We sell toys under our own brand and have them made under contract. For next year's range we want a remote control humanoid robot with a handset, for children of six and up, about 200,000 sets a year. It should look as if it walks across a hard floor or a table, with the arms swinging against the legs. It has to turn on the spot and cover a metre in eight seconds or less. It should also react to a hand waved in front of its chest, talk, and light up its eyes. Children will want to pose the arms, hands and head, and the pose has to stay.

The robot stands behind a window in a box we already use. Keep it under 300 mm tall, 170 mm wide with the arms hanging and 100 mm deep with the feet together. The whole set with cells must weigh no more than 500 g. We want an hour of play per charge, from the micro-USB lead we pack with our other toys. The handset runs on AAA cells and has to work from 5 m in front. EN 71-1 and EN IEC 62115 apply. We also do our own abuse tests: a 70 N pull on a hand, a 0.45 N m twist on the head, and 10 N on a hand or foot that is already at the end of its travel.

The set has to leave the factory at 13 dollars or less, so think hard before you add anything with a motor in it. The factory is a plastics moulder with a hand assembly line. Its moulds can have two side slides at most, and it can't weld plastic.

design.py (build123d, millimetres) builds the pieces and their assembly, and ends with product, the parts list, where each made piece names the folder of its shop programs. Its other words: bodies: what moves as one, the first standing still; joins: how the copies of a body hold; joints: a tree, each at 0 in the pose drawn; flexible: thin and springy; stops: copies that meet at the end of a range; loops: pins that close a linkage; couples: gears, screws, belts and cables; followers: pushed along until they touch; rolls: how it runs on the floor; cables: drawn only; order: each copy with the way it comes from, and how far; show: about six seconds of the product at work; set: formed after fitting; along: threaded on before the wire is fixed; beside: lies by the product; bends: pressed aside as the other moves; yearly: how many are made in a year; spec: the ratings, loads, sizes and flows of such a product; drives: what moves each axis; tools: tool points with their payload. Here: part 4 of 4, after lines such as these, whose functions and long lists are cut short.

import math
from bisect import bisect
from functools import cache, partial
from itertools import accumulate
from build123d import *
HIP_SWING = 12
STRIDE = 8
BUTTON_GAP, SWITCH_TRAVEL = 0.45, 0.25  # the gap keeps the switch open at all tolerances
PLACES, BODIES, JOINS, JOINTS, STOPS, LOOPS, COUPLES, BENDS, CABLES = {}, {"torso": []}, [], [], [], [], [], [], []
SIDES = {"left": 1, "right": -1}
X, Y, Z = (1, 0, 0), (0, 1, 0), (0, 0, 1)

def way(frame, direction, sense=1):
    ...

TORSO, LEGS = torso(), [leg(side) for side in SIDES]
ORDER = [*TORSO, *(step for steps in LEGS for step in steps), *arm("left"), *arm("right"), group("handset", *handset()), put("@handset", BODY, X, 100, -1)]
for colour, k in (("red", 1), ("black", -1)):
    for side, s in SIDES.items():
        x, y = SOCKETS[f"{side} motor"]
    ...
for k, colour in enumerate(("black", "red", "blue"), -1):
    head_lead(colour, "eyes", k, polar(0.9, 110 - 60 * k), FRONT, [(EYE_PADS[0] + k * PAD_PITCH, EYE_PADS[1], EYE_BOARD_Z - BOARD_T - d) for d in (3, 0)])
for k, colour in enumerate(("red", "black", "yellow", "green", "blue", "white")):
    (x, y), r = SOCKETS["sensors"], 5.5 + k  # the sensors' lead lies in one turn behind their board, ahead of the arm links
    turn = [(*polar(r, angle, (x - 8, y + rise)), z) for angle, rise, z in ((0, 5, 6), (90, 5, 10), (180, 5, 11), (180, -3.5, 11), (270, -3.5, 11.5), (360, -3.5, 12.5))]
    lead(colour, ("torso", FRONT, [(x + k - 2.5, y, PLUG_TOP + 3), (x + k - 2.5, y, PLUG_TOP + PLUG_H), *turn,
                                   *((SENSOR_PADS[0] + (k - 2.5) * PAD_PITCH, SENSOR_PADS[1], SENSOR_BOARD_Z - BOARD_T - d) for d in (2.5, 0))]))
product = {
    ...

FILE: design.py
    # The motors give only the glide and the stride with its arm swing; a hand sets neck, shoulders, elbows, wrists and thumbs.
    # The stride is shown slower than in play, with one foot almost standing; the controller's program has to keep that foot at 0.12 m/s or more
    "show": [{"move": {"power button": BUTTON_GAP + SWITCH_TRAVEL}, "seconds": 0.3}, {"move": {"power button": 0}, "light": True, "seconds": 0.3},
             {"move": {"stride": -HIP_SWING - STRIDE, "roll": 20, "neck": 25}, "seconds": 0.8},
             {"move": {"stride": HIP_SWING - STRIDE, "roll": 45, "neck": -25}, "seconds": 0.8},
             {"move": {"stride": -HIP_SWING - STRIDE, "roll": 70, "neck": 0}, "seconds": 0.8},
             {"move": {"stride": -STRIDE, "roll": 150, "left lift": 55, "right lift": 50, "left elbow": -40, "right elbow": -40, "left thumb": 38, "right thumb": 26}, "seconds": 1.2},
             {"move": {"left swing": 90, "right swing": 120, "left wrist": 90, "right wrist": -90, "left elbow": 30, "right elbow": 30, "roll": 80}, "seconds": 1.2},
             {"move": {joint: 0 for joint in ("roll", "stride", *(f"{side} {part}" for side in SIDES for part in ("swing", "lift", "elbow", "wrist", "thumb")))}, "seconds": 1.4}],
    "spec": {"size": [None, None, 265], "grams": 449, "volts": 3.7, "watts": 2.2, "run_hours": 1,
             # a child's pull on a hand, twist on the head, and 10 N on a hand or foot against its stop; the leg link takes the shin's share of that to the link shaft
             "loads": [{"on": "Hand-1", "newtons": 70, "way": way(PLACES["Hand"][0], Y, -1)}, {"joint": "neck", "newton_metres": 0.45},
                       {"joint": "left lift", "newton_metres": 1}, {"joint": "stride", "newton_metres": 0.53}]},
}
